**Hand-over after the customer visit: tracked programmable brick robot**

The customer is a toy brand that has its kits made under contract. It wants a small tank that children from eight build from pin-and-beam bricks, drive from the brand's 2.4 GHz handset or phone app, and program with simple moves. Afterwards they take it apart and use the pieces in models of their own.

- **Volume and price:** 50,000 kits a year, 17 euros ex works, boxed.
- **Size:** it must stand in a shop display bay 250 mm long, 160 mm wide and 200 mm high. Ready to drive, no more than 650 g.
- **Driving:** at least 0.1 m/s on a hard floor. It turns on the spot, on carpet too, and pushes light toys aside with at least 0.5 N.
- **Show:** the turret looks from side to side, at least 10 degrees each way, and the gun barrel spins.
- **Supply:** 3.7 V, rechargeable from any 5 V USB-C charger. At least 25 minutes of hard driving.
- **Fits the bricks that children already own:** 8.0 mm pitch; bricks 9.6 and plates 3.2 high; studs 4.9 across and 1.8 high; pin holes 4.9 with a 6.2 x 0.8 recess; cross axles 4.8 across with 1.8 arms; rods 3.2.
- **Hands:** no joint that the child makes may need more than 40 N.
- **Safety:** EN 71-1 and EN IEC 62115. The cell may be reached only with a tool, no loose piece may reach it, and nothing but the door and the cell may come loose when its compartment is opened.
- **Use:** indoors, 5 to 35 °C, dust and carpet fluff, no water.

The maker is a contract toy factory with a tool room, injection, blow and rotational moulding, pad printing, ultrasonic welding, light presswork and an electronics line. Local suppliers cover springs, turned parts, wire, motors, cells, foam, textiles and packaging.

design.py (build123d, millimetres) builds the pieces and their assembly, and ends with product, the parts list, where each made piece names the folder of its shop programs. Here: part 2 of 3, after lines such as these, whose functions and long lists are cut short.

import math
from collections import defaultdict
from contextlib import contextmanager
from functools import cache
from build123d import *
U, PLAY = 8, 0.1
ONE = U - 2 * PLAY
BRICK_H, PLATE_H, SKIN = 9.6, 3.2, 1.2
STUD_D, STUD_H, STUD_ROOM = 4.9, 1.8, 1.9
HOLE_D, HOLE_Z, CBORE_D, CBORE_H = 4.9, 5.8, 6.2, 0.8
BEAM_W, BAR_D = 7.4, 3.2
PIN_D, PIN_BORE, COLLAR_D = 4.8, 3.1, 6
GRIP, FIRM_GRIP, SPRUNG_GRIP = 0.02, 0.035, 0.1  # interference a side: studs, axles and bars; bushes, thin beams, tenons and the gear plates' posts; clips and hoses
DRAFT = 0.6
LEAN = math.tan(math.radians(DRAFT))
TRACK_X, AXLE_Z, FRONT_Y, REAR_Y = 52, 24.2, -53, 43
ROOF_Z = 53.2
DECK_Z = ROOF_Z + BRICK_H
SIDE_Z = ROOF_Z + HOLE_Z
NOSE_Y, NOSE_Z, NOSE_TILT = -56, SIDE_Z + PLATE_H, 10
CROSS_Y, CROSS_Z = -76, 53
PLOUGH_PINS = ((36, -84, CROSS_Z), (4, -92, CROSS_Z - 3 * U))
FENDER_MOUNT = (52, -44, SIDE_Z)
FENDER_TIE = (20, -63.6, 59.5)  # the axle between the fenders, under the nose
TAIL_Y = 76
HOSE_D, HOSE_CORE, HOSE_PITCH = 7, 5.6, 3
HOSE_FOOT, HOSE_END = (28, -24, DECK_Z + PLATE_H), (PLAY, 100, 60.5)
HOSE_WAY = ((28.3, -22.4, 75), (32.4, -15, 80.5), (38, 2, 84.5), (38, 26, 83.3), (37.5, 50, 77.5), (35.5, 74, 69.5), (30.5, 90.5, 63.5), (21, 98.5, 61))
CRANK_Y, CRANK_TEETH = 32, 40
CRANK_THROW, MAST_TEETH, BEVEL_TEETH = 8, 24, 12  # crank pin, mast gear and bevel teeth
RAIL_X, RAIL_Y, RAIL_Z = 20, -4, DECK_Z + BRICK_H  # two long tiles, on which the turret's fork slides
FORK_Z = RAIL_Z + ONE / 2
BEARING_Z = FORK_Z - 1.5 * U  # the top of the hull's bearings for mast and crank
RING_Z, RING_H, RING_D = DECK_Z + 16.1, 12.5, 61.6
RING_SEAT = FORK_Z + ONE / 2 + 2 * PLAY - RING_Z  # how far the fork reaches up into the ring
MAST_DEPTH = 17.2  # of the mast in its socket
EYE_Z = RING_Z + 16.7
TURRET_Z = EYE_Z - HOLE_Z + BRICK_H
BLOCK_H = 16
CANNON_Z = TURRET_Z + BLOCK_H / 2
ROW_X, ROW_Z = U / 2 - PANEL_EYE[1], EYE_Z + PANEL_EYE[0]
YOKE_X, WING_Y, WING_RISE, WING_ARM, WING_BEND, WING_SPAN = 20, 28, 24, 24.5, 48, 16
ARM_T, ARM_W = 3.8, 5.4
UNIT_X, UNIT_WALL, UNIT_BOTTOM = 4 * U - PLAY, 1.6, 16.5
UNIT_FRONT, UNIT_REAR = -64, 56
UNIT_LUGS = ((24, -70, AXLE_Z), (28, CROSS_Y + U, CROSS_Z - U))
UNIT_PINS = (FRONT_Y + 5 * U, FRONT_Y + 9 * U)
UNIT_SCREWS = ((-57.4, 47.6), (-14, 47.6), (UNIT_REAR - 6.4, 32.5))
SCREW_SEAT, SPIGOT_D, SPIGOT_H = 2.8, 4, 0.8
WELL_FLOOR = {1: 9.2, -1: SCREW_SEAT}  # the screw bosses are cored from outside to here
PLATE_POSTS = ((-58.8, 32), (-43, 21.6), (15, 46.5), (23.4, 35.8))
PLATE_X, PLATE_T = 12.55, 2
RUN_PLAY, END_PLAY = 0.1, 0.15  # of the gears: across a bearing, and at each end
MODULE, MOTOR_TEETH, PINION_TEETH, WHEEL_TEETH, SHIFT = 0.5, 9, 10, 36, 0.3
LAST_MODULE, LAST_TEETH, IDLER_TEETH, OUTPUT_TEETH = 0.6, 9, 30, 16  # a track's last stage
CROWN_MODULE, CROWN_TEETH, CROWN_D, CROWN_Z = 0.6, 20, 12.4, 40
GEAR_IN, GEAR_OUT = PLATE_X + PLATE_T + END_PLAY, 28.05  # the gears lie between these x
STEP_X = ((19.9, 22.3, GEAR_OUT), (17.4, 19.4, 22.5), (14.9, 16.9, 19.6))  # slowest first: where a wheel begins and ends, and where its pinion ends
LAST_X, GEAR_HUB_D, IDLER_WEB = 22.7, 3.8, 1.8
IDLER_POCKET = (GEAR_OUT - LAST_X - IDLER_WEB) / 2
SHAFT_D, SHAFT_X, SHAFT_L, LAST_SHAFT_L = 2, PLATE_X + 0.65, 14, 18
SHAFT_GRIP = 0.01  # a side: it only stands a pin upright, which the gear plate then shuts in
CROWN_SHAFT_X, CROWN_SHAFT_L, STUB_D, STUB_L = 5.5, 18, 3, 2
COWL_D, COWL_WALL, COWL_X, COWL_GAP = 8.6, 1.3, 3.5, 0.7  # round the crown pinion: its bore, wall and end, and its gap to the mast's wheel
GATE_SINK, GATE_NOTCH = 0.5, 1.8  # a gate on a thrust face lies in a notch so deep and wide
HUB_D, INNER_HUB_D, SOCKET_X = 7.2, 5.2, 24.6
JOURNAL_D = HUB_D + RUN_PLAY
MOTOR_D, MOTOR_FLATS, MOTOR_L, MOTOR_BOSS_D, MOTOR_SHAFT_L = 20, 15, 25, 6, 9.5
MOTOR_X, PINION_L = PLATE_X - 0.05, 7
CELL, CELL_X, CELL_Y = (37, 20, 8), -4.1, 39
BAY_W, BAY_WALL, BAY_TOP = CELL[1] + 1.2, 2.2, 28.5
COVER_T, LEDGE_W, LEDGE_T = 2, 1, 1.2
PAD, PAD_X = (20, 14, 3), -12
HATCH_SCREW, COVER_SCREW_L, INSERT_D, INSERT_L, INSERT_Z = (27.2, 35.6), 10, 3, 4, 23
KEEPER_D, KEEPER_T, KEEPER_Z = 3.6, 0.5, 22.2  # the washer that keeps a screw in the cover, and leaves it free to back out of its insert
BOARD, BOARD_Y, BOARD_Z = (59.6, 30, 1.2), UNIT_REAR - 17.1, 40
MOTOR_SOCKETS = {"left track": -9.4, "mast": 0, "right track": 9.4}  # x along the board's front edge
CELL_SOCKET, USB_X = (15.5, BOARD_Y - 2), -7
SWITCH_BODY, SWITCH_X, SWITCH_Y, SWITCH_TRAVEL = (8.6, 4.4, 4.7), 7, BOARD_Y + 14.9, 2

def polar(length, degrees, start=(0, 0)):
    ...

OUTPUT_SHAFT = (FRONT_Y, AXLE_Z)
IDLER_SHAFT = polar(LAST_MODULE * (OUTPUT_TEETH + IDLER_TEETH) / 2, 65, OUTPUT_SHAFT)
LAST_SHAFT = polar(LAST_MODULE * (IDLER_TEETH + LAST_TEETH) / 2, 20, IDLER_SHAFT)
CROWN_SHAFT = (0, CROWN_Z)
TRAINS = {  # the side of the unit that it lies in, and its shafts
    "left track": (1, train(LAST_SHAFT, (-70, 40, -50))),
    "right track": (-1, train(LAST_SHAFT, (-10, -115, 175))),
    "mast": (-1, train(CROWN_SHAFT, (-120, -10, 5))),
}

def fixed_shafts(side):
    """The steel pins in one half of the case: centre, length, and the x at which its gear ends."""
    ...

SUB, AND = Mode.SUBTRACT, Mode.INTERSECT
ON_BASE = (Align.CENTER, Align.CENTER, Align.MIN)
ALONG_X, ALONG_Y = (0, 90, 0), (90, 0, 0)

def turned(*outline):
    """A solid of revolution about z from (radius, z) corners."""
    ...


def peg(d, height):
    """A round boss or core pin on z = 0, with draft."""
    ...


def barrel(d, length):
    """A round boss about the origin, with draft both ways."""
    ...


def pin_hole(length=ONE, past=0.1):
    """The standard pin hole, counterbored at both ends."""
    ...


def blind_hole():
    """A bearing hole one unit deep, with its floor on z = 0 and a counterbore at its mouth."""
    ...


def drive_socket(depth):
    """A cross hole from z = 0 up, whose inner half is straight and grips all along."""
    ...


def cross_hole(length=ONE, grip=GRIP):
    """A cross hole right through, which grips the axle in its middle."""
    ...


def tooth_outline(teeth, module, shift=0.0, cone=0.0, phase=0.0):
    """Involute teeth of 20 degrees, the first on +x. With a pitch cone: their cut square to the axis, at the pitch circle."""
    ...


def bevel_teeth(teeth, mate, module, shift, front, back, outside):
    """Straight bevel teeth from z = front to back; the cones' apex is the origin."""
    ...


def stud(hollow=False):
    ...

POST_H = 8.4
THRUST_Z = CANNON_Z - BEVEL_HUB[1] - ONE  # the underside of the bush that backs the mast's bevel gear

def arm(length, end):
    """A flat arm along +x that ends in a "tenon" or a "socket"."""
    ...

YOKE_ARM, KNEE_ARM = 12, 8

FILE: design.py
def make_wing_yoke():
    """Lies in xy: two pin holes in its middle, and an eye and a rising arm at each end."""
    with BuildPart() as part:
        with BuildSketch():
            Rectangle(2 * YOKE_X, ARM_T)
        extrude(amount=ARM_W / 2, both=True, taper=DRAFT)
        for side in (1, -1):
            with Locations((side * YOKE_X, 0)):
                add(arm(YOKE_ARM, "tenon"), rotation=(0, 0, 90 - side * WING_RISE))
        with Locations(*[(x, 0) for x in (-YOKE_X, -U / 2, U / 2, YOKE_X)]):
            add(barrel(BEAM_W, ONE))
            add(pin_hole(), mode=SUB)
    return part.part


def make_wing_knee():
    with BuildPart() as part:
        add(arm(WING_ARM - YOKE_ARM, "socket"), rotation=(0, 0, 180))
        add(arm(KNEE_ARM, "tenon"), rotation=(0, 0, WING_BEND))
        add(barrel(BEAM_W, ONE))
        add(pin_hole(), mode=SUB)
    return part.part


def make_wing_eye():
    with BuildPart() as part:
        add(arm(WING_SPAN - KNEE_ARM, "socket"))
        add(barrel(BEAM_W, ONE))
        add(pin_hole(), mode=SUB)
    return part.part


def make_wing():
    """Two pin holes along z, joined by a notched web; each barrel runs out in a blunt prong."""
    with BuildPart() as part:
        with BuildSketch(Plane.XZ):
            Rectangle(WING_SPAN, 6)
            with Locations((0, -4.4)):
                Circle(3.6, mode=SUB)
        extrude(amount=1.5, both=True)
        with GridLocations(WING_SPAN, U, 2, 1):
            add(peg(U, -ONE / 2))
            add(peg(U, 10.1))
            add(pin_hole() & peg(U, -U), mode=SUB)
            add(turned((0, 0), (HOLE_D / 2, 0), (HOLE_D / 2 + 0.04, 3.1), (2.85, 3.1), (2.93, 10.5), (0, 10.5)), mode=SUB)
        with BuildSketch(Plane.XZ):
            Polygon((-6.4, 3.2), (6.4, 3.2), (8.4, 5.2), (9.6, 10.5), (-9.6, 10.5), (-8.4, 5.2), align=None)
        extrude(amount=U, both=True, mode=SUB)
    return part.part


def make_hose_left():
    """Corrugated tube, as it lies from its spigot on the deck round the tail."""
    lead, tail = Vector(HOSE_FOOT) + Vector(0, 0, 3.5), Vector(HOSE_END) + Vector(U, 0, 0)
    with BuildLine() as centre:
        Line(HOSE_FOOT, lead)
        Spline(lead, *HOSE_WAY, tail, tangents=((0, 0, 1), (-1, 0, 0)), tangent_scalars=(1, 1))
        Line(tail, HOSE_END)
    path = centre.wire()
    ribs = round(path.length / HOSE_PITCH)
    rings = [(k + part, d) for k in range(ribs) for part, d in ((0, HOSE_D), (0.35, HOSE_D), (0.55, HOSE_CORE), (0.8, HOSE_CORE))] + [(ribs, HOSE_D)]
    across, planes = Vector(1, 0, 0), []
    for run, _ in rings:
        heading = path % (run / ribs)
        across -= heading * across.dot(heading)
        planes.append(Plane(path @ (run / ribs), x_dir=across, z_dir=heading))
    outside = [Wire.make_circle(d / 2, plane) for (_, d), plane in zip(rings, planes)]
    inside = [Wire.make_circle(PIN_D / 2 - GRIP, plane) for plane in planes[::4]]  # a smooth bore
    ends = [Face(outside[k], [inside[k]]) for k in (0, -1)]
    with BuildPart() as part:
        add(Solid(Shell([*ends, *Shell.make_loft(outside, ruled=True).faces(), *Shell.make_loft(inside, ruled=True).faces()])))
    return part.part


def make_hose_right():
    return mirror(make_hose_left(), Plane.YZ)


# ---------------------------------------------------------------- drive unit
ROOF_STUDS = [(x, y) for x in range(4, 32, U) for y in range(UNIT_FRONT + U, UNIT_REAR, U) if x > U or y not in (0, CRANK_Y)]
INNER_X = UNIT_X - UNIT_WALL
LUG_X = UNIT_X - ONE
CROWN_BACK, PINION_BACK = 4.2, 6.4
BAY_FRONT, BAY_REAR = CELL_Y - BAY_W / 2, CELL_Y + BAY_W / 2


def unit_outline(inset, top):
    with BuildSketch(Plane.YZ) as side:
        with Locations(((UNIT_FRONT + UNIT_REAR) / 2, UNIT_BOTTOM + inset)):
            Rectangle(UNIT_REAR - UNIT_FRONT - 2 * inset, top - UNIT_BOTTOM - inset, align=(Align.CENTER, Align.MIN))
        fillet(side.vertices().group_by(Axis.Y)[0], 2.4 - inset)
    return side.sketch


def lug_relief():
    """What the core's steel sweeps on its way out from behind the two front lugs."""
    with BuildPart() as part:
        for x, y, z in UNIT_LUGS:
            with BuildSketch(Plane.YZ):
                with Locations((UNIT_FRONT + 0.55, z)):
                    Rectangle(12, 8.7, align=(Align.MAX, Align.CENTER))
            extrude(amount=x - ONE / 2, taper=DRAFT)
    return part.part


def rear_openings(side):
    """A slot for the switch's knob and the lamps; in the right half also a window for the USB socket, sunk for the body of a USB-C plug."""
    usb_z = BOARD_Z - 1.6
    openings = [(2.1, BOARD_Z + BOARD[2] + 2.1, 3.6, 19.5)]  # depth, middle, height, reach
    if side < 0:
        openings += [(2.1, usb_z + 0.7, 5.4, 4.9 - USB_X), (1, usb_z, 7.2, 6.6 - USB_X)]
    with BuildPart() as part:
        for depth, z, height, reach in openings:
            with BuildSketch(Plane.YZ):
                with Locations((UNIT_REAR - depth, z)):
                    Rectangle(depth + 2.1, height, align=(Align.MIN, Align.CENTER))
            extrude(amount=reach, taper=DRAFT)
    return part.part


def inner_rib(y, z, width, height, start=0.0):
    """A rib that stands on the side wall and reaches in to x = start."""
    with BuildPart() as part:
        with BuildSketch(Plane.YZ.offset(INNER_X + 0.1)):
            with Locations((y, z)):
                Rectangle(width, height)
        extrude(amount=start - INNER_X - 0.1, taper=DRAFT)
    return part.part


def cell_bay():
    """What the core's steel leaves free for the cell, from the belly up to the ceiling."""
    growth = INNER_X * LEAN
    with BuildPart() as part:
        with BuildSketch(Plane.YZ):
            with Locations((CELL_Y, BAY_TOP + growth)):
                Rectangle(BAY_W + 2 * growth, BAY_TOP - UNIT_BOTTOM + 2, align=(Align.CENTER, Align.MAX))
        extrude(amount=INNER_X, taper=DRAFT)
    return part.part


def hatch():
    """The rebate in the belly for the cell's cover: its lip lies on two ledges, its ends on the screw bosses."""
    with BuildPart() as part:
        with Locations((0, CELL_Y, UNIT_BOTTOM)):
            Box(2 * INNER_X, BAY_W + 2 * LEDGE_W, 2 * LEDGE_T)
            Box(2 * INNER_X, BAY_W, 2 * COVER_T)
    return part.part


def lead_in(d, depth, mouth=0.4):
    """A hole from z = 0 down, with a chamfered mouth."""
    return turned((0, 0), (d / 2 + mouth, 0), (d / 2, -mouth), (d / 2, -depth), (0, -depth))


def housing(side):
    """One half of the drive unit's case, drawn on +x; side -1 holds two gear trains and the screw heads."""
    shafts, face = fixed_shafts(side), GEAR_OUT + END_PLAY
    wall = Plane.YZ.offset(INNER_X + 0.1)
    with BuildPart() as part:
        extrude(unit_outline(0, ROOF_Z + 1), amount=UNIT_X, taper=DRAFT)
        split(bisect_by=Plane.XY.offset(ROOF_Z), keep=Keep.BOTTOM)
        extrude(unit_outline(UNIT_WALL, ROOF_Z - UNIT_WALL), amount=INNER_X, taper=DRAFT, mode=SUB)
        # front lugs
        add(lug_relief(), mode=SUB)
        for x, y, z in UNIT_LUGS:
            with BuildSketch(Plane.YZ.offset(x - ONE / 2)):
                with Locations((y, z)):
                    Circle(3.8)
                    Rectangle(UNIT_FRONT + 1 - y, 7.6, align=(Align.MIN, Align.CENTER))
            extrude(amount=ONE, taper=DRAFT)
        # studs and the two upright bearings on the roof
        with Locations((0, 0, ROOF_Z)):
            with Locations(*ROOF_STUDS):
                add(stud())
            for y, d in ((0, 12), (CRANK_Y, 8.6)):
                with Locations((0, y)):
                    add(peg(d, BEARING_Z - ROOF_Z))
        split(bisect_by=Plane.YZ, keep=Keep.TOP)
        with Locations((0, 0, BEARING_Z)):
            Cylinder(JOURNAL_D / 2, 28, mode=SUB)
            Cylinder(4.8, 2.6, mode=SUB)
        with Locations((0, CRANK_Y, BEARING_Z - ONE / 2)):
            add(pin_hole(), mode=SUB)
        # the cell's bay: a wall toward the motors, a low one behind, and in the right half a ceiling; the left half is open up to the plug
        add(inner_rib(BAY_FRONT - BAY_WALL / 2 + 0.2, 23.6, BAY_WALL + 0.4, 13))
        add(inner_rib(BAY_REAR + BAY_WALL / 2 - 0.2, 20.8, BAY_WALL + 0.4, 7.4))
        if side < 0:
            add(inner_rib(CELL_Y - 1, BAY_TOP + 0.7, BAY_W, 2.2))
        add(cell_bay(), mode=SUB)
        if side > 0:
            add(inner_rib(BAY_FRONT + 0.8, BAY_TOP - CELL[2] / 2, 3.6, 1.6, CELL_X + CELL[0] / 2 + 0.4))
        add(inner_rib(HATCH_SCREW[1] + 0.3, 23.6, 7.4, 11, LUG_X))
        # bosses on the side wall: output bearing, pin holes, gear shafts, posts for the gear plate, screws
        bosses = [(OUTPUT_SHAFT, 10.2, face), *[((y, AXLE_Z), BEAM_W, LUG_X) for y in UNIT_PINS], ((REAR_Y, AXLE_Z), BEAM_W, LUG_X - SKIN),
                  *[(c, 4.4, x + END_PLAY) for c, _, x in shafts], *[(c, 4.4, PLATE_X + PLATE_T) for c in PLATE_POSTS], *[(c, 7.9, 0) for c in UNIT_SCREWS]]
        if side < 0:
            bosses.append((CROWN_SHAFT, 5.6, face))
        for centre, d, start in bosses:
            with Locations(wall), Locations(centre):
                add(peg(d, start - INNER_X - 0.1))
        # the screw bosses are joined fully to the walls beside them
        for y, z in UNIT_SCREWS[:2]:
            add(inner_rib(y, z + 2.4, 8, 4.8))
        add(inner_rib(UNIT_SCREWS[0][0] - 2.9, UNIT_SCREWS[0][1] + 0.4, 5.8, 8.8))
        add(inner_rib(UNIT_SCREWS[2][0] + 2.8, UNIT_SCREWS[2][1], 5.6, 8))
        with Locations(Plane.YZ.offset(PLATE_X + PLATE_T)), Locations(*PLATE_POSTS):
            add(turned((0, 0), (1.25, 0), (1.25, 0.3 - PLATE_T), (1, -PLATE_T), (0, -PLATE_T)))
        # a rib under the board, and grooves for its ends
        add(inner_rib(BOARD_Y + 3.9, BOARD_Z - 0.85, 3, 1.7))
        for z in (BOARD_Z - 0.75, BOARD_Z + BOARD[2] + 1):
            add(inner_rib(BOARD_Y, z, BOARD[1], 1.5, INNER_X - 1.8))
        add(inner_rib(BOARD_Y - BOARD[1] / 2 - 0.85, BOARD_Z + 0.6, 1.5, 4.2, INNER_X - 3))
        # holes along x
        with Locations(Plane.YZ.offset(UNIT_X - ONE / 2)):
            with Locations(*[(y, AXLE_Z) for y in UNIT_PINS]):
                add(pin_hole(), mode=SUB)
        with Locations((LUG_X, REAR_Y, AXLE_Z)):  # the rear axle's hole has a floor, since the cell lies behind it
            add(blind_hole(), rotation=ALONG_X, mode=SUB)
        for lug, hole in zip(UNIT_LUGS, (pin_hole(), cross_hole())):  # the upper lug keys the plough's axle
            with Locations(lug):
                add(hole, rotation=ALONG_X, mode=SUB)
        with Locations(Plane.YZ.offset(face)), Locations(OUTPUT_SHAFT):
            add(peg(JOURNAL_D, UNIT_X - face), mode=SUB)
            Cone(JOURNAL_D / 2 + 0.3, JOURNAL_D / 2 - 0.1, 0.4, align=ON_BASE, mode=SUB)
        for centre, length, x in shafts:  # each pin is pressed to the floor of its hole
            with Locations(Plane((x + END_PLAY, *centre), z_dir=(-1, 0, 0))):
                add(lead_in(SHAFT_D - 2 * SHAFT_GRIP, SHAFT_X + length - x - END_PLAY, 0.25), mode=SUB)
        if side < 0:
            with Locations(Plane((face, *CROWN_SHAFT), z_dir=(-1, 0, 0))):
                add(lead_in(STUB_D + RUN_PLAY, 2.5, 0.15), mode=SUB)
        # a spigot on each left screw boss lines the halves up
        with Locations(Plane.YZ), Locations(*UNIT_SCREWS):
            if side > 0:
                add(turned((0, 0), (SPIGOT_D / 2, 0), (SPIGOT_D / 2, 0.3 - SPIGOT_H), (SPIGOT_D / 2 - 0.3, -SPIGOT_H), (0, -SPIGOT_H)))
            else:
                Cylinder(SPIGOT_D / 2 + 0.08, SPIGOT_H + 0.1, align=ON_BASE, mode=SUB)
            with Locations((0, 0, UNIT_X)):
                add(peg(5.4, WELL_FLOOR[side] - UNIT_X), mode=SUB)
            with Locations((0, 0, -SPIGOT_H)):
                Cylinder(0.85 if side > 0 else 1.2, 8.5, align=ON_BASE, mode=SUB)
        # the cell's hatch below, with room for a screw's keeper under each insert, and the slot for socket and switch behind
        add(hatch(), mode=SUB)
        with Locations((*HATCH_SCREW, INSERT_Z)):
            add(turned((0, 0), (KEEPER_D / 2 + 0.15, 0), (KEEPER_D / 2 + 0.21, UNIT_BOTTOM - INSERT_Z), (0, UNIT_BOTTOM - INSERT_Z)), mode=SUB)
            Cylinder(INSERT_D / 2 - GRIP, INSERT_L + 1, align=ON_BASE, mode=SUB)
        add(rear_openings(side), mode=SUB)
        with Locations((UNIT_X, -47, 48.4)):
            Box(0.8, 12, 5, mode=SUB)
        if side < 0:
            mirror(about=Plane.YZ, mode=Mode.REPLACE)
    return part.part


def make_housing_left():
    return housing(1)


def make_housing_right():
    return housing(-1)


def crown_cowl():
    """A tube round the crown pinion, cut to the mast's wheel; it keeps the motors' leads out of their mesh."""
    inner, outer, length = COWL_D / 2, COWL_D / 2 + COWL_WALL, PLATE_X - COWL_X
    rim = CROWN_D / 2 + COWL_GAP
    with BuildPart() as part:
        with Locations(Plane((PLATE_X, *CROWN_SHAFT), z_dir=(-1, 0, 0))):
            add(turned((inner, 0), (outer, 0), (outer - length * LEAN, length), (inner + length * LEAN, length)))
        with Locations((0, 0, CROWN_Z)):
            add(turned((0, 1), (3.8, 1), (rim, 2.3), (rim, U), (0, U)), mode=SUB)
    return part.part


def gate_notch():
    """Sinks a pin gate in the end of a hub that stands on z = 0, so that its vestige clears the gear plate."""
    with BuildPart() as part:
        with BuildSketch():
            Rectangle(2.6, GATE_NOTCH, align=(Align.MIN, Align.CENTER))
        extrude(amount=GATE_SINK)
    return part.part


def gear_plate(side):
    """Carries the inner ends of the gear shafts, the output's inner journal and one end of each motor; the motors keep it on the shoulders of its posts."""
    rear, board = BAY_FRONT - BAY_WALL - 0.3, BOARD_Y - BOARD[1] / 2 - 2
    bearings = [(centre, SHAFT_D, PLATE_X + PLATE_T - SHAFT_X + 0.05) for centre, _, _ in fixed_shafts(side)]
    bearings += [(OUTPUT_SHAFT, INNER_HUB_D, PLATE_T)] + [(CROWN_SHAFT, SHAFT_D, PLATE_T)] * (side < 0)
    with BuildPart() as part:
        with BuildSketch(Plane.YZ.offset(PLATE_X)):
            Polygon((-61.6, 18.6), (rear, 18.6), (rear, 39.2), (board, 39.2), (board, 51.1), (-53, 51.1), (-53, 42), (-61.6, 42), align=None)
            with Locations((UNIT_SCREWS[1][0], 48.8)):
                RectangleRounded(8.6, 11, 2, mode=SUB)
            with Locations(*PLATE_POSTS):
                Circle(1.25 - FIRM_GRIP, mode=SUB)
        extrude(amount=PLATE_T)
        with BuildSketch(Plane.YZ.offset(PLATE_X)):  # ribs against the motors' flats
            for end, centres in TRAINS.values():
                if end == side:
                    with Locations(centres[-1]), GridLocations(MOTOR_FLATS + 1.4, U, 2, 1):
                        Rectangle(1.2, 7)
        extrude(amount=-3)
        for end, centres in TRAINS.values():  # a motor's pinion passes through the seat of its front boss
            with Locations(Plane((PLATE_X, *centres[-1]), z_dir=(-1, 0, 0))):
                add(lead_in(MOTOR_BOSS_D + RUN_PLAY if end == side else 10.2, PLATE_T), mode=SUB)
        for centre, d, depth in bearings:
            with Locations(Plane.YZ.offset(PLATE_X + PLATE_T)), Locations(centre):
                add(lead_in(d + RUN_PLAY, depth), mode=SUB)
        if side < 0:
            add(crown_cowl())
            mirror(about=Plane.YZ, mode=Mode.REPLACE)
    return part.part


def make_gear_plate_left():
    return gear_plate(1)


def make_gear_plate_right():
    return gear_plate(-1)


def make_cell_cover():
    """A lip along each side lies on the case's ledges, so that a knock on the belly passes the cell by."""
    length = 2 * INNER_X - 0.4
    with BuildPart() as part:
        for width, height in ((BAY_W + 2 * LEDGE_W - 0.4, LEDGE_T), (BAY_W - 0.4, COVER_T)):
            Box(length, width, height, align=ON_BASE)
        with Locations(*[(s * HATCH_SCREW[0], HATCH_SCREW[1] - CELL_Y) for s in (1, -1)]):
            Cylinder(1.1, COVER_T, align=ON_BASE, mode=SUB)
    return part.part


def make_cell_pad():
    """Self-adhesive foam, squeezed by a third between cover and cell; it takes up the pouch's tolerance and 0.8 of swelling."""
    with BuildPart() as part:
        with BuildSketch():
            RectangleRounded(*PAD[:2], 1)
        extrude(amount=PAD[2])
    return part.part


def make_motor_pinion():
    """Smaller than the motor's front boss. Its plain nose leads it through the gear plate, and is pressed flush with the shaft's end."""
    teeth_w, nose = 3, 1.75
    with BuildPart() as part:
        extrude(tooth_outline(MOTOR_TEETH, MODULE, SHIFT), amount=teeth_w)
        add(turned((0, 0), (3, 0), (3, teeth_w - 0.7), (2.3, teeth_w), (0, teeth_w)), mode=AND)
        with Locations((0, 0, teeth_w)):
            add(peg(2 * nose, PINION_L - teeth_w))
        with Locations((0, 0, 0)):
            add(lead_in(SHAFT_D - 2 * GRIP, PINION_L, 0.2), rotation=(180, 0, 0), mode=SUB)
    return part.part


def toothed_hub(start, end, teeth, module):
    """A wheel between two x of the gearbox, on a hub that spaces it from the gear plate; z = 0 is the hub's end."""
    with BuildPart() as part:
        extrude(Pos(0, 0, start - GEAR_IN) * tooth_outline(teeth, module, -SHIFT), amount=end - start)
        with Locations((0, 0, start - GEAR_IN)):
            add(peg(GEAR_HUB_D, GEAR_IN - start))
    return part.part


def stepped_gear(k, teeth=PINION_TEETH, module=MODULE):
    """The k-th wheel of a train with the next stage's pinion above it; it runs free on a fixed steel pin."""
    start, end, top = STEP_X[k]
    with BuildPart() as part:
        add(toothed_hub(start, end, WHEEL_TEETH, MODULE))
        extrude(Pos(0, 0, end - GEAR_IN) * tooth_outline(teeth, module, SHIFT), amount=top - end)
        with Locations((0, 0, top - GEAR_IN)):
            add(lead_in(SHAFT_D + RUN_PLAY, top - GEAR_IN, 0.15), mode=SUB)
        add(gate_notch(), mode=SUB)
    return part.part


def make_step_gear():
    return stepped_gear(2)


def make_middle_step_gear():
    return stepped_gear(1)


def make_wide_step_gear():
    """For a track's last stage, whose teeth carry most."""
    return stepped_gear(0, LAST_TEETH, LAST_MODULE)


def make_idler_gear():
    """It sets the output far enough from the wheels for a journal at each end; pockets keep its web thin."""
    top = GEAR_OUT - GEAR_IN
    with BuildPart() as part:
        add(toothed_hub(LAST_X, GEAR_OUT, IDLER_TEETH, LAST_MODULE))
        for z, depth in ((top, -IDLER_POCKET), (LAST_X - GEAR_IN, IDLER_POCKET)):
            add(turned((2.2, z), (6.5, z), (6.4, z + depth), (2.3, z + depth)), mode=SUB)
        with Locations((0, 0, top)):
            add(lead_in(SHAFT_D + RUN_PLAY, top, 0.15), mode=SUB)
    return part.part


def make_mast_wheel():
    """Pressed on the crown pinion's shaft, down to the floor of its bore; its stub runs in the case, with room at its end for the gate's vestige."""
    start, end, _ = STEP_X[0]
    with BuildPart() as part:
        add(toothed_hub(start, end, WHEEL_TEETH, MODULE))
        with Locations((0, 0, end - GEAR_IN)):
            add(peg(GEAR_HUB_D + 0.2, GEAR_OUT - end))
        with Locations((0, 0, GEAR_OUT - GEAR_IN)):
            add(turned((0, 0), (STUB_D / 2, 0), (STUB_D / 2, STUB_L - 0.3), (STUB_D / 2 - 0.3, STUB_L), (0, STUB_L)))
        add(lead_in(SHAFT_D - 2 * GRIP, CROWN_SHAFT_X + CROWN_SHAFT_L - GEAR_IN, 0.2), rotation=(180, 0, 0), mode=SUB)
    return part.part


def make_output_gear():
    """It runs in the gear plate and in the case, with a thrust face at each; z = 0 is the inner one. The outer hub takes the sprocket's cross axle."""
    start, end, top, journal = LAST_X - GEAR_IN, GEAR_OUT - GEAR_IN, UNIT_X - GEAR_IN, INNER_HUB_D / 2
    with BuildPart() as part:
        add(turned((0, -PLATE_T), (journal - 0.3, -PLATE_T), (journal, 0.3 - PLATE_T), (journal, 0), (3.5, 0), (3.5 + start * LEAN, start), (0, start)))
        extrude(Pos(0, 0, start) * tooth_outline(OUTPUT_TEETH, LAST_MODULE, SHIFT), amount=end - start)
        with Locations((0, 0, end)):
            add(peg(HUB_D, top - end))
        with Locations((0, 0, top)):
            add(drive_socket(UNIT_X - SOCKET_X), rotation=(180, 0, 0), mode=SUB)
        with Locations((0, 0, -PLATE_T)):
            add(peg(3, SOCKET_X - GEAR_IN + PLATE_T - 1.5), mode=SUB)
    return part.part


def make_crown_pinion():
    """The apex of its cone is the origin; its hub reaches to the gear plate."""
    with BuildPart() as part:
        add(bevel_teeth(PINION_TEETH, CROWN_TEETH, CROWN_MODULE, SHIFT, 4, PINION_BACK, 7.4))
        with Locations((0, 0, PINION_BACK)):
            add(peg(4.4, PLATE_X - END_PLAY - PINION_BACK))
        with Locations((0, 0, CROWN_SHAFT_X)):
            Cylinder(SHAFT_D / 2 - GRIP, U, align=ON_BASE, mode=SUB)
        with Locations((0, 0, PLATE_X - END_PLAY)):
            add(gate_notch(), rotation=(180, 0, 0), mode=SUB)
    return part.part


def make_mast_socket():
    """The upright output: bevel teeth below, a journal between two collars, and a cross socket."""
    top, roof = BEARING_Z - CROWN_Z, ROOF_Z - UNIT_WALL - CROWN_Z
    with BuildPart() as part:
        add(bevel_teeth(CROWN_TEETH, PINION_TEETH, CROWN_MODULE, -SHIFT, 1.8, CROWN_BACK, CROWN_D))
        add(turned((0, CROWN_BACK), (CROWN_D / 2, CROWN_BACK), (CROWN_D / 2, CROWN_BACK + 1.2), (HUB_D / 2, CROWN_BACK + 1.2), (HUB_D / 2, roof - 1.4), (4.6, roof - 1.4),
                   (4.6, roof - 0.2), (HUB_D / 2, roof - 0.2), (HUB_D / 2, top - 1.2), (4.6, top - 1.2), (4.6, top - 0.1), (0, top - 0.1)))
        with Locations((0, 0, top - 0.1)):
            add(drive_socket(MAST_DEPTH), rotation=(180, 0, 0), mode=SUB)
        with Locations((0, 0, 1.8)):
            add(peg(3.6, top - MAST_DEPTH - 3.2), mode=SUB)
    return part.part


def make_board():
    with BuildPart() as part:
        with BuildSketch():
            RectangleRounded(*BOARD[:2], 1)
        extrude(amount=BOARD[2])
    return part.part


# ---------------------------------------------------------------- bought parts
MOTOR_TABS = [(MOTOR_FLATS / 2 + 0.8, y, 2 - MOTOR_L) for y in (-2, -4.5)]


def make_motor():
    """Size 130 can motor; its front face is z = 0 and its flats face x."""
    with BuildPart() as part:
        with BuildSketch():
            Circle(MOTOR_D / 2)
            Rectangle(MOTOR_FLATS, MOTOR_D, mode=AND)
        extrude(amount=-MOTOR_L)
        add(turned((0, -MOTOR_L - 2), (5, -MOTOR_L - 2), (5, -MOTOR_L), (MOTOR_BOSS_D / 2, -MOTOR_L), (MOTOR_BOSS_D / 2, 1.6), (0, 1.6)))
        with Locations(*[(x - 0.6, y, z) for x, y, z in MOTOR_TABS]):
            Box(1.2, 0.4, 1.6)
        with Locations((0, 0, -MOTOR_L - 1)):
            Cylinder(SHAFT_D / 2 + 0.03, MOTOR_L + 3, align=ON_BASE, mode=SUB)
        with Locations((0, 0, -MOTOR_L / 2)):
            Cylinder(6.6, 14.3, mode=SUB)
    return part.part


def make_rotor():
    with BuildPart() as part:
        with Locations((0, 0, -MOTOR_L - 0.8)):
            Cylinder(SHAFT_D / 2, MOTOR_L + 0.8 + MOTOR_SHAFT_L, align=ON_BASE)
        with Locations((0, 0, -MOTOR_L / 2)):
            Cylinder(6.3, 14)
    return part.part


def dowel(length):
    with BuildPart() as part:
        Cylinder(SHAFT_D / 2, length, align=ON_BASE)
        chamfer(part.edges().filter_by(GeomType.CIRCLE), 0.2)
    return part.part


def make_gear_shaft():
    return dowel(SHAFT_L)


def make_last_shaft():
    return dowel(LAST_SHAFT_L)


def make_long_shaft():
    with BuildPart() as part:
        add(dowel(CROWN_SHAFT_L))
        with Locations((0, 0, 3.3), (0, 0, CROWN_SHAFT_L - 3.3)):  # a straight knurl under each gear, drawn smooth
            Cylinder(SHAFT_D / 2 + 0.02, 5)
    return part.part


def tapping_screw(length):
    with BuildPart() as part:
        add(turned((0, -length), (0.2, -length), (1.1, 1.76 - length), (1.1, 0), (2.1, 0), (2.1, 1.06), (1.4, 1.83), (0, 1.83)))
        with Locations((0, 0, 1.83)):
            Box(2.2, 0.5, 2, mode=SUB)
            Box(0.5, 2.2, 2, mode=SUB)
    return part.part


def make_case_screw():
    return tapping_screw(9.5)


def make_cover_screw():
    with BuildPart() as part:
        add(turned((0, -COVER_SCREW_L), (0.76, -COVER_SCREW_L), (1, 0.24 - COVER_SCREW_L), (1, 0), (2, 0), (2, 0.72), (1.2, 1.6), (0, 1.6)))
        with Locations((0, 0, 1.6)):
            Box(2, 0.5, 2, mode=SUB)
            Box(0.5, 2, 2, mode=SUB)
    return part.part


def make_screw_keeper():
    with BuildPart() as part:
        Cylinder(KEEPER_D / 2, KEEPER_T, align=ON_BASE)
        Cylinder(1, KEEPER_T, align=ON_BASE, mode=SUB)
    return part.part


def make_cover_insert():
    with BuildPart() as part:
        with Locations((0, 0, -INSERT_L / 2)):
            Cylinder(INSERT_D / 2, INSERT_L)
            Cylinder(1, INSERT_L, mode=SUB)
    return part.part


def make_cell():
    with BuildPart() as part:
        Box(*CELL, align=ON_BASE)
        fillet(part.edges().filter_by(Axis.X), 1.5)
    return part.part


# JST PH connectors, 2 mm pitch. A socket's mouth is z = 0, and the plug comes from +z.
PH_PITCH, PH_NOSE, PH_OUT, PH_DEPTH = 2, (0.7, 3.3, 4.4), 2.4, 6  # the nose is 0.7 wider than its poles


def ph_socket(poles, width, height):
    with BuildPart() as part:
        with Locations((0, 0, -PH_DEPTH)):
            Box(width, height, PH_DEPTH, align=ON_BASE)
        Box(poles * PH_PITCH + PH_NOSE[0] - 2 * GRIP, PH_NOSE[1] - 2 * GRIP, 2 * PH_NOSE[2] + 0.2, mode=SUB)
        with Locations((0, height / 2, 0)):
            Box(1.6, height, 6.4, mode=SUB)
    return part.part


def make_motor_socket():
    return ph_socket(2, 7.9, 5.5)


def make_cell_socket():
    return ph_socket(3, 7.9, 4.5)


def ph_plug(poles):
    with BuildPart() as part:
        Box(poles * PH_PITCH + 1.8, 4.5, PH_OUT, align=ON_BASE)
        with Locations((0, 0, -PH_NOSE[2])):
            Box(poles * PH_PITCH + PH_NOSE[0], *PH_NOSE[1:], align=ON_BASE)
        with Locations((0, 1.8, -3)):
            Box(1.2, 0.8, 3, align=ON_BASE)
    return part.part


def make_plug():
    return ph_plug(2)


def make_cell_plug():
    return ph_plug(3)


def make_usb_socket():
    """USB-C receptacle on z = 0; its mouth is y = 0 and faces +y."""
    with BuildPart() as part:
        with BuildSketch(Plane.XZ):
            with Locations((0, 1.6)):
                RectangleRounded(8.9, 3.2, 1.2)
        extrude(amount=6.8)
        with BuildSketch(Plane.XZ):
            with Locations((0, 1.6)):
                RectangleRounded(8.3, 2.6, 1)
                Rectangle(6.7, 0.7, mode=SUB)
        extrude(amount=6.2, mode=SUB)
    return part.part


def make_switch():
    """C&K OS102011MA1Q slide switch on z = 0; its knob comes out at y = 0, toward +y."""
    with BuildPart() as part:
        Box(*SWITCH_BODY, align=(Align.CENTER, Align.MAX, Align.MIN))
        with Locations((0, -1.7, SWITCH_BODY[2] / 2)):
            Box(4 + SWITCH_TRAVEL, 2.2, 2.9, mode=SUB)
            Box(2.2 + SWITCH_TRAVEL, 4, 2.2, align=(Align.CENTER, Align.MIN, Align.CENTER), mode=SUB)
    return part.part


def make_switch_knob():
    """2 x 2, and 4 long beyond the switch's body."""
    with BuildPart() as part:
        with Locations((0, -1.7, SWITCH_BODY[2] / 2)):
            Box(4, 2.1, 2.8)
            Box(2, 5.7, 2, align=(Align.CENTER, Align.MIN, Align.CENTER))
    return part.part


# ---------------------------------------------------------------- the kit: every piece, its material and colour
ABS, POM, PA6, PC = "ABS", "acetal (POM)", "PA6", "PC"
COLOURS = {"yellow": "#f2c400 plastic", "orange": "#f47b16 plastic", "red": "#e8500f plastic", "white": "#f0eeec plastic",
           "grey": "#b5b1b8 plastic", "dark": "#57545a plastic", "black": "#161616 plastic", "tan": "#c9a870 plastic",
           "clear blue": "clear #35b6e0", "smoked": "clear #6f6a70"}

MATERIALS = {**dict.fromkeys(("pin", "short_pin", "long_pin", "axle_2", "axle_3", "axle_4", "axle_5", "axle_6", "axle_7", "axle_8", "axle_10", "axle_16", "stop_axle", "axle_pin",
                              "bush", "half_bush", "stub_bush", "track_link", "gear_24", "bevel_gear", "collar_gear", "step_gear", "middle_step_gear", "wide_step_gear", "idler_gear",
                              "mast_wheel", "output_gear", "mast_socket", "antenna_holder", "wing_yoke", "wing_knee", "wing_eye"), POM),
             **dict.fromkeys(("gear_40", "motor_pinion", "crown_pinion"), PA6), "round_brick": PC, "canopy": PC}
MOTOR = "brushed DC motor 130, 3.7 V 1.2 A stalled, 9000 rpm, with knurled shaft and suppression capacitor"
SWITCH = "slide switch SPDT C&K OS102011MA1Q, right angle, knob 4 long, 12 V 0.1 A, with detent"
HOSE = {"bought": "corrugated PP tube 7 x 4.8, cut to length", "material": "PP", "finish": COLOURS["orange"], "grams": 2, "flexible": True}
OTHERS = {
    "Motor": {"bought": MOTOR, "material": "steel", "finish": "zinc steel", "grams": 12},
    "Rotor": {"bought": MOTOR, "material": "steel", "finish": "copper", "grams": 5},
    "Gear shaft": {"bought": f"ISO2338 2x{SHAFT_L}"},
    "Last shaft": {"bought": f"ISO2338 2x{LAST_SHAFT_L}"},
    "Long shaft": {"bought": f"steel gear shaft 2 x {CROWN_SHAFT_L}, straight-knurled at both ends", "material": "steel", "finish": "steel", "grams": 0.45},
    "Case screw": {"bought": "TAPPING 2.2x9.5"},
    "Cover screw": {"bought": f"ISO7045 M2x{COVER_SCREW_L}"},
    "Screw keeper": {"bought": "threaded retaining washer M2 for captive screws, 3.6 x 0.5", "material": "PA6", "finish": COLOURS["white"], "grams": 0.01,
                     "threads": [{"male": False, "d": 2, "pitch": 0.4, "from": [0, 0, 0], "to": [0, 0, KEEPER_T]}]},
    "Cover insert": {"bought": f"INSERT M2x{INSERT_L}"},
    "Cell pad": {"folder": "cell_pad", "material": "foam", "finish": "black foam"},
    "Cell": {"bought": "lithium-ion pouch cell 802035, 3.7 V 500 mAh 5 C, 37 long with protection board and 10 k thermistor, three wires", "material": "aluminium", "finish": "aluminium", "grams": 11},
    "Motor socket": {"bought": "JST S2B-PH-SM4-TB header, 2 A", "material": "PA6", "finish": COLOURS["white"], "grams": 0.3},
    "Cell socket": {"bought": "JST B3B-PH-K header, 2 A", "material": "PA6", "finish": COLOURS["white"], "grams": 0.2},
    "Plug": {"bought": "JST PHR-2 plug with crimped contacts, 2 A", "material": "PA6", "finish": COLOURS["white"], "grams": 0.2},
    "Cell plug": {"bought": "JST PHR-3 plug with crimped contacts, 2 A", "material": "PA6", "finish": COLOURS["white"], "grams": 0.25},
    "USB socket": {"bought": "USB-C receptacle, 6 pins, 5 V 3 A", "material": "stainless steel 304", "finish": "stainless steel", "grams": 0.6},
    "Switch": {"bought": SWITCH, "material": "steel", "finish": "zinc steel", "grams": 0.3},
    "Switch knob": {"bought": SWITCH, "material": "PA6", "finish": COLOURS["black"], "grams": 0.05},
    "Hose left": HOSE,
    "Hose right": HOSE,
    "Board": {"folder": "board", "material": "FR4", "finish": "green plastic"},
}

# ---------------------------------------------------------------- the building steps
X, Y, Z = Vector(1, 0, 0), Vector(0, 1, 0), Vector(0, 0, 1)
PLACES, BODIES, JOINS, STEPS = defaultdict(list), defaultdict(list, frame=[]), [], [[]]
SIDES = {1: "left", -1: "right"}


def shape_name(piece):
    """"Beam 7, yellow" is made by make_beam_7."""
    return piece.split(",")[0].lower().replace(" ", "_").replace(".", "_")


@cache
def shape(name):
    return globals()[f"make_{name}"]()


def copies(piece):
    return [shape(shape_name(piece)).moved(place) for place in PLACES[piece]]


def at(x, y, z, up=Z, along=None, turn=0.0):
    """A place: the piece's z points up, its x along; then it is turned about its z."""
    along = along or (Y if abs(up.X) > 0.9 else X)
    return Location(Plane((x, y, z), x_dir=along, z_dir=up)) * Rot(0, 0, turn)


def put(piece, place, way=Z, body="frame", travel=20, press=(), snap=(), step=True):
    """Adds a copy that comes in from "way" and is pressed on, or snapped to, the copies named."""
    PLACES[piece].append(place)
    name = f"{piece}-{len(PLACES[piece])}"
    BODIES[body].append(name)
    JOINS.extend([name, other, kind] for kind, others in (("press", press), ("snap", snap)) for other in others)
    if step:
        STEPS[-1].append({"put": [name], "from": list(way), "travel": travel})
    return name


@contextmanager
def aside(name, way, travel):
    """What is put in here is built apart, and then comes in as one."""
    STEPS.append([])
    yield
    steps = STEPS.pop()
    STEPS[-1] += [{"group": name, "steps": steps}, {"put": [f"@{name}"], "from": list(way), "travel": travel}]


def join(kind, piece, *others):
    JOINS.extend([piece, other, kind] for other in others)


def meshed(centre, teeth, phase, mate_centre, mate_teeth):
    """The angle of a tooth of the mate, when this gear has a tooth at "phase"."""
    line = math.degrees(math.atan2(mate_centre[1] - centre[1], mate_centre[0] - centre[0]))
    return line + 180 + 180 / mate_teeth - (phase - line) * teeth / mate_teeth


def on_shaft(side, x, centre, phase=0.0):
    """A place in the drive unit: z points outward, and x lies "phase" degrees from +y toward +z."""
    return at(side * x, *centre, up=side * X, along=Vector(0, *polar(1, phase)))


COUPLES, GEAR_JOINTS, MOTORS = [], [], {}
MAST_TURN = 180 / BEVEL_TEETH


def hinge_joint(name, on, point, axis, **more):
    return {"name": name, "type": "hinge", "on": on, "moves": name, "at": list(point), "axis": list(axis), **more}


def couple(follows, drive, ratio, *between):
    COUPLES.append({"follows": follows, "drive": drive, "ratio": ratio, "between": list(between)})


def next_gear(side, body, piece, centre, teeth, before):
    """Slips a gear on its pin. "before" is the slower gear that it drives: its copy, body, centre, teeth and the angle of a tooth."""
    slower, drive, mate_centre, mate_teeth, mate_phase = before
    phase = meshed(mate_centre, mate_teeth, mate_phase, centre, teeth)
    gear = put(piece, on_shaft(side, GEAR_IN, centre, phase), -side * X, body)
    GEAR_JOINTS.append(hinge_joint(body, "frame", (side * GEAR_IN, *centre), X))
    couple(body, drive, -mate_teeth / teeth, gear, slower)
    return gear, body, centre, IDLER_TEETH if teeth == IDLER_TEETH else WHEEL_TEETH, phase


def mast_wheel():
    body = "mast gear 3"
    with aside(body, X, 25):
        wheel = put("Mast wheel, white", on_shaft(-1, GEAR_IN, CROWN_SHAFT), body=body)
        put("Long shaft", on_shaft(-1, CROWN_SHAFT_X, CROWN_SHAFT), X, body, press=[wheel])
    GEAR_JOINTS.append(hinge_joint(body, "frame", (-GEAR_IN, *CROWN_SHAFT), X))
    return wheel, body, CROWN_SHAFT, WHEEL_TEETH, 0


def motor(name, before):
    side, centres = TRAINS[name]
    (gear, drive, centre, teeth, phase), body = before, f"{name} rotor"
    MOTOR_PLACES[name] = at(side * MOTOR_X, *centres[-1], up=side * X, along=Y if name == "right track" else -Y)
    with aside(f"{name} motor", -side * X, 40):
        can = put("Motor", MOTOR_PLACES[name], step=False)
        rotor = put("Rotor", on_shaft(side, MOTOR_X, centres[-1]), body=body, step=False)
        STEPS[-1].append({"put": [can, rotor]})
        place = on_shaft(side, MOTOR_X + MOTOR_SHAFT_L - PINION_L, centres[-1], meshed(centre, teeth, phase, centres[-1], MOTOR_TEETH))
        pinion = put("Motor pinion, white", place, side * X, body, press=[rotor])
    GEAR_JOINTS.append(hinge_joint(body, "frame", (0, *centres[-1]), X))
    couple(body, drive, -teeth / MOTOR_TEETH, pinion, gear)
    MOTORS[name] = [can, rotor]


def gearbox(side):
    """One half of the case with its pins and gears, shut by the gear plate, and its motors."""
    track = f"{SIDES[side]} track"
    CASES[side] = put(f"Housing {SIDES[side]}, white", Location())
    put("Cover insert", at(side * HATCH_SCREW[0], HATCH_SCREW[1], INSERT_Z, -Z), -Z, press=[CASES[side]])
    for centre, length, _ in fixed_shafts(side):
        put("Gear shaft" if length == SHAFT_L else "Last shaft", on_shaft(side, SHAFT_X, centre), -side * X, press=[CASES[side]])
    OUTPUTS[side] = put("Output gear, grey", on_shaft(side, GEAR_IN, OUTPUT_SHAFT), -side * X, track, 35)
    idler = next_gear(side, f"{track} gear 4", "Idler gear, white", IDLER_SHAFT, IDLER_TEETH, (OUTPUTS[side], track, OUTPUT_SHAFT, OUTPUT_TEETH, 0))
    ends = {track: next_gear(side, f"{track} gear 3", "Wide step gear, white", LAST_SHAFT, LAST_TEETH, idler)}
    if side < 0:
        ends["mast"] = mast_wheel()
    for k, piece in ((1, "Middle step gear, white"), (2, "Step gear, white")):
        ends = {name: next_gear(side, f"{name} gear {3 - k}", piece, TRAINS[name][1][k], PINION_TEETH, end) for name, end in ends.items()}
    put(f"Gear plate {SIDES[side]}, white", Location(), -side * X, press=[CASES[side]])
    for name, end in ends.items():
        motor(name, end)


def soldered(piece, place, way=Z):
    name = put(piece, place, way)
    join("solder", name, "Board-1")
    return name


# The drive unit, as the factory builds it
CASES, OUTPUTS, MOTOR_PLACES = {}, {}, {}
gearbox(-1)
crown_pinion = put("Crown pinion, grey", at(0, 0, CROWN_Z, -X, Z, 180 / PINION_TEETH - MAST_TURN * CROWN_TEETH / PINION_TEETH), X, "mast gear 3", press=["Long shaft-1"])
mast_socket = put("Mast socket, grey", at(0, 0, CROWN_Z, turn=MAST_TURN), X, "mast")
couple("mast gear 3", "mast", CROWN_TEETH / PINION_TEETH, crown_pinion, mast_socket)
BOARD_TOP, BOARD_FRONT = BOARD_Z + BOARD[2], BOARD_Y - BOARD[1] / 2
PLUG_PLACES = {name: at(x, BOARD_FRONT + 0.8, BOARD_TOP + 2.75, -Y) for name, x in MOTOR_SOCKETS.items()}
PLUG_PLACES["cell"] = at(*CELL_SOCKET, BOARD_Z - PH_DEPTH, -Z, Y)
with aside("board", X, 65):  # the motors are plugged in beside the open case; their leads are long enough for that
    put("Board", at(0, BOARD_Y, BOARD_Z))
    soldered("USB socket", at(USB_X, UNIT_REAR - 0.9, BOARD_Z, -Z, -X), -Z)  # under the board, so that a plug passes under the tail roller
    switch = put("Switch", at(SWITCH_X, SWITCH_Y, BOARD_TOP), step=False)
    knob = put("Switch knob", at(SWITCH_X - SWITCH_TRAVEL / 2, SWITCH_Y, BOARD_TOP), body="switch", step=False)
    STEPS[-1].append({"put": [switch, knob], "from": list(Z), "travel": 10})
    join("solder", switch, "Board-1")
    cell_socket = soldered("Cell socket", PLUG_PLACES["cell"], -Z)
    for axis_name in MOTOR_SOCKETS:
        put("Plug", PLUG_PLACES[axis_name], -Y, travel=6, press=[soldered("Motor socket", PLUG_PLACES[axis_name])])
with aside("left gearbox", X, 45):
    gearbox(1)
for screw_at in UNIT_SCREWS:
    put("Case screw", at(-SCREW_SEAT, *screw_at, -X), -X, travel=45)
put("Cell plug", PLUG_PLACES["cell"], -Z, travel=25, press=[cell_socket])
CELL_Z = BAY_TOP - CELL[2] + 0.05
put("Cell", at(CELL_X, CELL_Y, CELL_Z), -Z, travel=25)
with aside("cover", -Z, 20):
    cover = put("Cell cover, white", at(0, CELL_Y, UNIT_BOTTOM))
    join("glue", put("Cell pad", at(PAD_X, CELL_Y, UNIT_BOTTOM + COVER_T)), cover)
    for s in SIDES:
        put("Cover screw", at(s * HATCH_SCREW[0], HATCH_SCREW[1], UNIT_BOTTOM, -Z), -Z)
        put("Screw keeper", at(s * HATCH_SCREW[0], HATCH_SCREW[1], KEEPER_Z))
UNIT = list(CASES.values())


def running_gear(s):
    """Track beams, axles and sprockets of one side."""
    out, track, idler = s * X, f"{SIDES[s]} track", f"{SIDES[s]} idler"
    pins = [put("Pin, black", at(s * 32, y, AXLE_Z, out), out, snap=[CASES[s]]) for y in UNIT_PINS]
    inner = put("Beam 11, red", at(s * 36, FRONT_Y + 5 * U, AXLE_Z, out), out, snap=pins)
    pins = [put("Short pin, tan", at(s * 40, FRONT_Y + k * U, AXLE_Z, out), out, snap=[inner]) for k in (8, 10)]
    put("Thin beam 7, red", at(s * 42, REAR_Y - 3 * U, AXLE_Z, out), out, snap=pins)
    shaft = put("Axle 5, tan", at(s * (SOCKET_X + 2.5 * U - 2 * PLAY), FRONT_Y, AXLE_Z, out), out, track, 50, press=[OUTPUTS[s]])
    put("Half bush, grey", at(s * 42, FRONT_Y, AXLE_Z, out), out, track, 30, press=[shaft])
    front = put("Sprocket, red", at(s * TRACK_X, FRONT_Y, AXLE_Z, out, Z), out, track, 30, press=[shaft])
    bush = put("Bush, grey", at(s * 36, REAR_Y, AXLE_Z, out), Y, idler)
    with aside(idler, out, 45):
        shaft = put("Stop axle, tan", at(s * (TRACK_X + ONE / 2), REAR_Y, AXLE_Z, out), body=idler)
        rear = put("Sprocket, red", at(s * TRACK_X, REAR_Y, AXLE_Z, out, Z), -out, idler, 45, press=[shaft])
    join("press", shaft, bush)
    return front, rear


def side_frame(s):
    """The long bricks and the beams over one track."""
    out = s * X
    inner = put("Holed brick 6, white", at(s * 28, -12, ROOF_Z, along=Y), press=[CASES[s]])
    pins = [put("Pin, black", at(s * 32, y, SIDE_Z, out), out, snap=[inner]) for y in (-28, -20)]
    outer = put("Holed brick 12, orange", at(s * 36, 4, ROOF_Z, along=Y), out, snap=pins)
    pins = [put(f"Pin, {colour}", at(s * 32, y, SIDE_Z, out), -out, travel=10, snap=[outer]) for y, colour in ((28, "black"), (44, "tan"))]
    put("Beam 7, orange", at(s * 28, TAIL_Y - 3 * U, SIDE_Z, out), -out, travel=10, snap=pins)
    front = put("Short pin, black", at(s * 40, -36, SIDE_Z, out), out, snap=[outer])
    rear = put("Pin, black", at(s * 40, 4, SIDE_Z, out), out, snap=[outer])
    thin = [put("Thin beam 5, yellow", at(s * 42, -28, SIDE_Z, out), out, snap=[front]), put("Thin beam 5, yellow", at(s * 46, -28, SIDE_Z, out), out)]
    front = put("Short pin, black", at(s * 48, -36, SIDE_Z, -out), out, snap=thin[1:])
    grey = put("Cross block 5, grey", at(s * 44, 20, SIDE_Z, along=Y), out, snap=[rear])
    put("Beam 7, yellow", at(s * 52, -12, SIDE_Z, out), out, snap=[front])
    put("Axle 4, grey", at(s * 40, -12, SIDE_Z, out), out, travel=35, press=thin)
    put("Axle 3, black", at(s * 36, 36, SIDE_Z, out), out, travel=30, press=[grey])
    stub_axle = put("Axle 2, grey", at(s * 48, *FENDER_MOUNT[1:], out), out, press=thin)
    return inner, outer, stub_axle


SPROCKETS = {s: running_gear(s) for s in SIDES}
FRAMES = {s: side_frame(s) for s in SIDES}

# Mast and crank: the mast turns all round, and the crank swings the turret 14.5 degrees each way
mast = put("Axle 7, dark", at(0, 0, BEARING_Z - MAST_DEPTH + 3.5 * U - 3 * PLAY, turn=MAST_TURN), body="mast", travel=50, press=[mast_socket])
mast_gear = put("Gear 24, dark", at(0, 0, BEARING_Z + U / 2, turn=MAST_TURN), body="mast", travel=45, press=[mast])
crank_axle = put("Axle 2, grey", at(0, CRANK_Y, BEARING_Z + PLAY), body="crank")
crank_gear = put("Gear 40, dark", at(0, CRANK_Y, BEARING_Z + U / 2), body="crank", press=[crank_axle])
crank_pin = put("Axle pin, tan", at(0, CRANK_Y + CRANK_THROW, FORK_Z - U / 2), body="crank", snap=[crank_gear])
put("Bush, grey", at(0, CRANK_Y + CRANK_THROW, FORK_Z), body="crank", press=[crank_pin])
couple("crank", "mast", -MAST_TEETH / CRANK_TEETH, crank_gear, mast_gear)

# Cross beam and plough: four hangers carry them on an axle that is keyed in the drive unit's lugs
with aside("cross beam", -Y, 25):
    cross_beam = put("Beam 10, yellow", at(0, CROSS_Y, CROSS_Z, Y))
    HANGERS, TOP_PINS = [], {}
    for s in SIDES:
        for x, colour in ((4, "tan"), (12, "dark")):
            hanger_pin = put(f"Pin, {colour}", at(s * x, CROSS_Y + U / 2, CROSS_Z, Y), Y, snap=[cross_beam])
            HANGERS.append(put("Cross block 2, grey", at(s * x, CROSS_Y + U, CROSS_Z - U / 2, Y, Z), Y, snap=[hanger_pin]))
        TOP_PINS[s] = put("Pin, black", at(s * PLOUGH_PINS[0][0], CROSS_Y - U / 2, CROSS_Z, Y), -Y, snap=[cross_beam])
HANGERS += [put("Bush, grey", at(s * 20, *UNIT_LUGS[1][1:], X)) for s in SIDES]
put("Axle 8, black", at(0, *UNIT_LUGS[1][1:], X), X, travel=70, press=HANGERS + UNIT)
with aside("plough", -Y, 20):
    tie = put("Beam 2, white", at(0, PLOUGH_PINS[1][1] + U, PLOUGH_PINS[1][2], Y))
    for s in SIDES:
        low_pin = put("Pin, dark", at(s * PLOUGH_PINS[1][0], PLOUGH_PINS[1][1] + U / 2, PLOUGH_PINS[1][2], Y), -Y, snap=[tie])
        put(f"Plough {SIDES[s]}, white", Location(), -Y, snap=[low_pin, TOP_PINS[s]])

# Fenders
for s in SIDES:
    with aside(f"{SIDES[s]} fender", s * X, 15):
        stub = put("Stub bush, grey", at(s * FENDER_MOUNT[0], *FENDER_MOUNT[1:], X, -Y), press=[FRAMES[s][2]])
        fender = put(f"Fender {SIDES[s]}, yellow", Location(), -Y, press=[stub])
    if s > 0:
        fender_tie = put("Axle 6, dark", at(0, *FENDER_TIE[1:], X), -X, travel=10)
    join("press", fender, fender_tie)


def stack(x, y, z, below, *layers, along=X, body="frame"):
    """Pieces pressed one on another, each given with its height. Returns the top one."""
    for piece, height in layers:
        below, z = [put(piece, at(x, y, z, along=along), body=body, travel=8, press=below)], z + height
    return below[0]


# Nose and deck
sill = stack(0, NOSE_Y, ROOF_Z, UNIT, ("Plate 1x4, yellow", PLATE_H))
with aside("nose", Z, 30):
    hinge = put("Axle 4, dark", at(0, NOSE_Y, NOSE_Z, X))
    put("Curved panel, yellow", at(0, NOSE_Y, NOSE_Z, -X, -Y, NOSE_TILT), X, travel=35)
    cheeks = {}
    for s in SIDES:
        put("Half bush, grey", at(s * 6, NOSE_Y, NOSE_Z, X), s * X, press=[hinge])
        cheeks[s] = put("Axle brick, yellow", at(s * 12, NOSE_Y, ROOF_Z + PLATE_H, along=Y), s * X, press=[sill, hinge])
front_row = stack(0, -48, ROOF_Z, UNIT, ("Brick 1x6, white", BRICK_H), ("Plate 1x6, red", PLATE_H))
front_deck = stack(0, -44, DECK_Z + PLATE_H, [front_row], ("Plate 2x4, yellow", PLATE_H))
stack(0, -44, DECK_Z + 2 * PLATE_H, [front_deck], ("Scoop slope, yellow", BRICK_H))
deck_rows = [stack(0, y, ROOF_Z, UNIT, (f"Brick 1x{studs}, white", BRICK_H)) for y, studs in ((-32, 6), (-24, 4))]
rear_deck = stack(0, -28, DECK_Z, deck_rows, ("Plate 2x4, white", PLATE_H), ("Plate 2x2, yellow", PLATE_H))
deck_rows[0] = stack(0, -32, DECK_Z + 2 * PLATE_H, [rear_deck], ("Plate 1x2, yellow", PLATE_H))
stack(0, -28, DECK_Z + 3 * PLATE_H, [deck_rows[0], stack(0, -24, DECK_Z + 2 * PLATE_H, [rear_deck], ("Plate 1x4, yellow", PLATE_H))], ("Tile 2x2, yellow", PLATE_H))
HOSE_PLATES = {}
for s in SIDES:
    inner_brick, outer_brick, _ = FRAMES[s]
    stack(s * 8, NOSE_Y, DECK_Z + PLATE_H, [cheeks[s]], ("Tile 1x2, yellow", PLATE_H))
    stack(s * 24, -44, DECK_Z, [outer_brick, front_deck], ("Arch slope, yellow", BRICK_H), along=s * Y)
    sole = stack(s * RAIL_X, RAIL_Y, ROOF_Z, [CASES[s]], *[("Plate 1x4, yellow", PLATE_H)] * 2, along=Y)
    walls = [stack(s * RAIL_X, RAIL_Y + dy, ROOF_Z + 2 * PLATE_H, [sole], (piece, BRICK_H), along=way)
             for piece, dy, way in (("Side stud brick 1, yellow", -1.5 * U, X), ("Brick 1x3, yellow", U / 2, Y))]
    stack(s * RAIL_X, RAIL_Y, RAIL_Z - PLATE_H, walls, ("Tile 1x4, yellow", PLATE_H), along=Y)
    stack(s * 36, -20, DECK_Z, [outer_brick], ("Round top 4, white", BRICK_H), along=s * Y)
    stack(s * 32, 4, DECK_Z, [outer_brick, inner_brick], ("Curved slope, yellow", BRICK_H), along=s * Y)
    stack(s * 32, 20, DECK_Z, [outer_brick], ("Curved slope, orange", BRICK_H), along=s * Y)
    HOSE_PLATES[s] = stack(s * HOSE_FOOT[0], HOSE_FOOT[1], DECK_Z, [inner_brick], ("Hose plate, orange", PLATE_H))
    post = put("Post, grey", at(s * 36, 32, DECK_Z + POST_H / 2), press=[outer_brick])
    put("Post knob, grey", at(s * 36, 32, DECK_Z + POST_H), press=[post])

# Tail roller: two clear round bricks between two rims
ROLLER_X = BRICK_H + STUD_H / 2
with aside("roller bricks", Y, 35):
    roller = [put("Round brick, clear blue", at(-ROLLER_X, TAIL_Y, SIDE_Z, X, Y), body="tail roller")]
    roller.append(put("Round brick, clear blue", at(BRICK_H - ROLLER_X, TAIL_Y, SIDE_Z, X, Y), X, "tail roller", press=roller[:1]))
roller += [put("Rim, black", at(s * (ROLLER_X + PLAY), TAIL_Y, SIDE_Z, s * X, Z), Y, "tail roller", 35) for s in SIDES]
put("Axle 10, dark", at(-1.5, TAIL_Y, SIDE_Z, X), -X, "tail roller", 85, press=roller)


def turret_piece(piece, place, way=Z, **more):
    return put(piece, place, way, "turret", **more)


def side_panel(s, y, way, **joins):
    return turret_piece("Curved panel, yellow", at(s * ROW_X, y, ROW_Z, -s * Y, -Z), way, **joins)


# The ring on its fork: the two cross blocks slide on the deck's long tiles and carry the turret, the ring's hub centres it,
# and the crank's bush runs between the two long beams
with aside("ring", Z, 45):
    hubs = [turret_piece("Cross block 3, orange", at(16, 0, FORK_Z, along=Y))]
    fork_axles = [turret_piece("Axle 5, dark", at(0, y, FORK_Z, X), -X, travel=12, press=hubs) for y in (-U, U)]
    turret_piece("Beam 8, yellow", at(U, 20, FORK_Z, X), -X, travel=35)
    for fork_axle, y in zip(fork_axles, (-U, U)):
        turret_piece("Bush, grey", at(0, y, FORK_Z, X), -X, travel=30, press=[fork_axle])
    turret_piece("Beam 8, yellow", at(-U, 20, FORK_Z, X), -X)
    hubs.append(turret_piece("Cross block 3, orange", at(-16, 0, FORK_Z, along=Y), -X, press=fork_axles))
    pins = [turret_piece("Pin, black", at(x, 0, RING_Z + RING_SEAT - PLAY), snap=[hub]) for x, hub in zip((16, -16), hubs)]
    ring = turret_piece("Turret ring, white", at(0, 0, RING_Z), snap=pins)
put("Bush, grey", at(0, 0, THRUST_Z + ONE / 2, turn=MAST_TURN), body="mast", press=[mast])
mast_bevel = put("Bevel gear, tan", at(0, 0, CANNON_Z, -Z, turn=-MAST_TURN), body="mast bevel")

# Turret walls and side panels, built from the front to the rear
with aside("turret walls", Z, 30):
    front_eye = turret_piece("Twin eye, grey", at(0, -20, EYE_Z), snap=[ring])
    rear_pins = []
    for s in SIDES:
        low_pin = turret_piece("Pin, tan", at(s * 4, -16, EYE_Z, Y), Y, snap=[front_eye])
        front_panel = side_panel(s, -12, Y, snap=[low_pin])
        row_pin = turret_piece("Long pin, black", at(s * ROW_X, -12, ROW_Z, -Y), Y, travel=25, press=[front_panel])
        turret_piece("Sleeve, orange", at(s * ROW_X, -20, ROW_Z, Y), -Y, snap=[row_pin])
        joiner = turret_piece("Joiner, grey", at(s * ROW_X, 0, ROW_Z, Y, turn=-s * 30), Y, snap=[row_pin])
        rear_pins.append(turret_piece("Long pin, black", at(s * ROW_X, 12, ROW_Z, Y), Y, snap=[joiner]))
        rear_panel = side_panel(s, 12, Y, travel=30, press=rear_pins[-1:])
        rear_pins.append(turret_piece("Long pin, tan", at(s * 4, 20, EYE_Z, Y), Y, snap=[rear_panel]))
    with aside("rear wall", Y, 25):
        rear_eye = turret_piece("Twin eye, grey", at(0, 20, EYE_Z), snap=[ring], press=rear_pins[1::2])
        rear_block = stack(0, 24, TURRET_Z, [rear_eye], ("Cannon block, red", BLOCK_H), along=-X, body="turret")
        rear_wall = stack(0, 20, TURRET_Z + BLOCK_H, [rear_block], ("Plate 1x4, red", PLATE_H), ("Plate 1x2, red", PLATE_H), body="turret")
        for s in SIDES:
            turret_piece("Brick 1x1, red", at(s * 12, 20, TURRET_Z + BLOCK_H - BRICK_H), -Z, travel=5, press=["Plate 1x4, red-1"])
        rear_tops = [stack(s * 4, 20, ROW_Z - HOLE_Z, [rear_wall], ("Axle brick, yellow", BRICK_H), along=Y, body="turret") for s in SIDES]
        row_axle = turret_piece("Axle 6, dark", at(0, 20, ROW_Z, X), X, travel=40, press=rear_tops)
        for s, row_pin in zip(SIDES, rear_pins[::2]):
            turret_piece("Bush, grey", at(s * 12, 20, ROW_Z, X), s * X, press=[row_axle])
            turret_piece("Eye socket, orange", at(s * ROW_X, 20, ROW_Z, Y, -s * X), s * X, press=[row_axle], snap=[row_pin])
cannon_block = stack(0, -24, TURRET_Z, [front_eye], ("Cannon block, dark", BLOCK_H), body="turret")

# Cannon
cannon_bevel = put("Bevel gear, tan", at(0, 0, CANNON_Z, -Y), Z, "cannon", 30)
inner_bush = put("Half bush, tan", at(0, -13.95, CANNON_Z, -Y), Z, "cannon", 30)
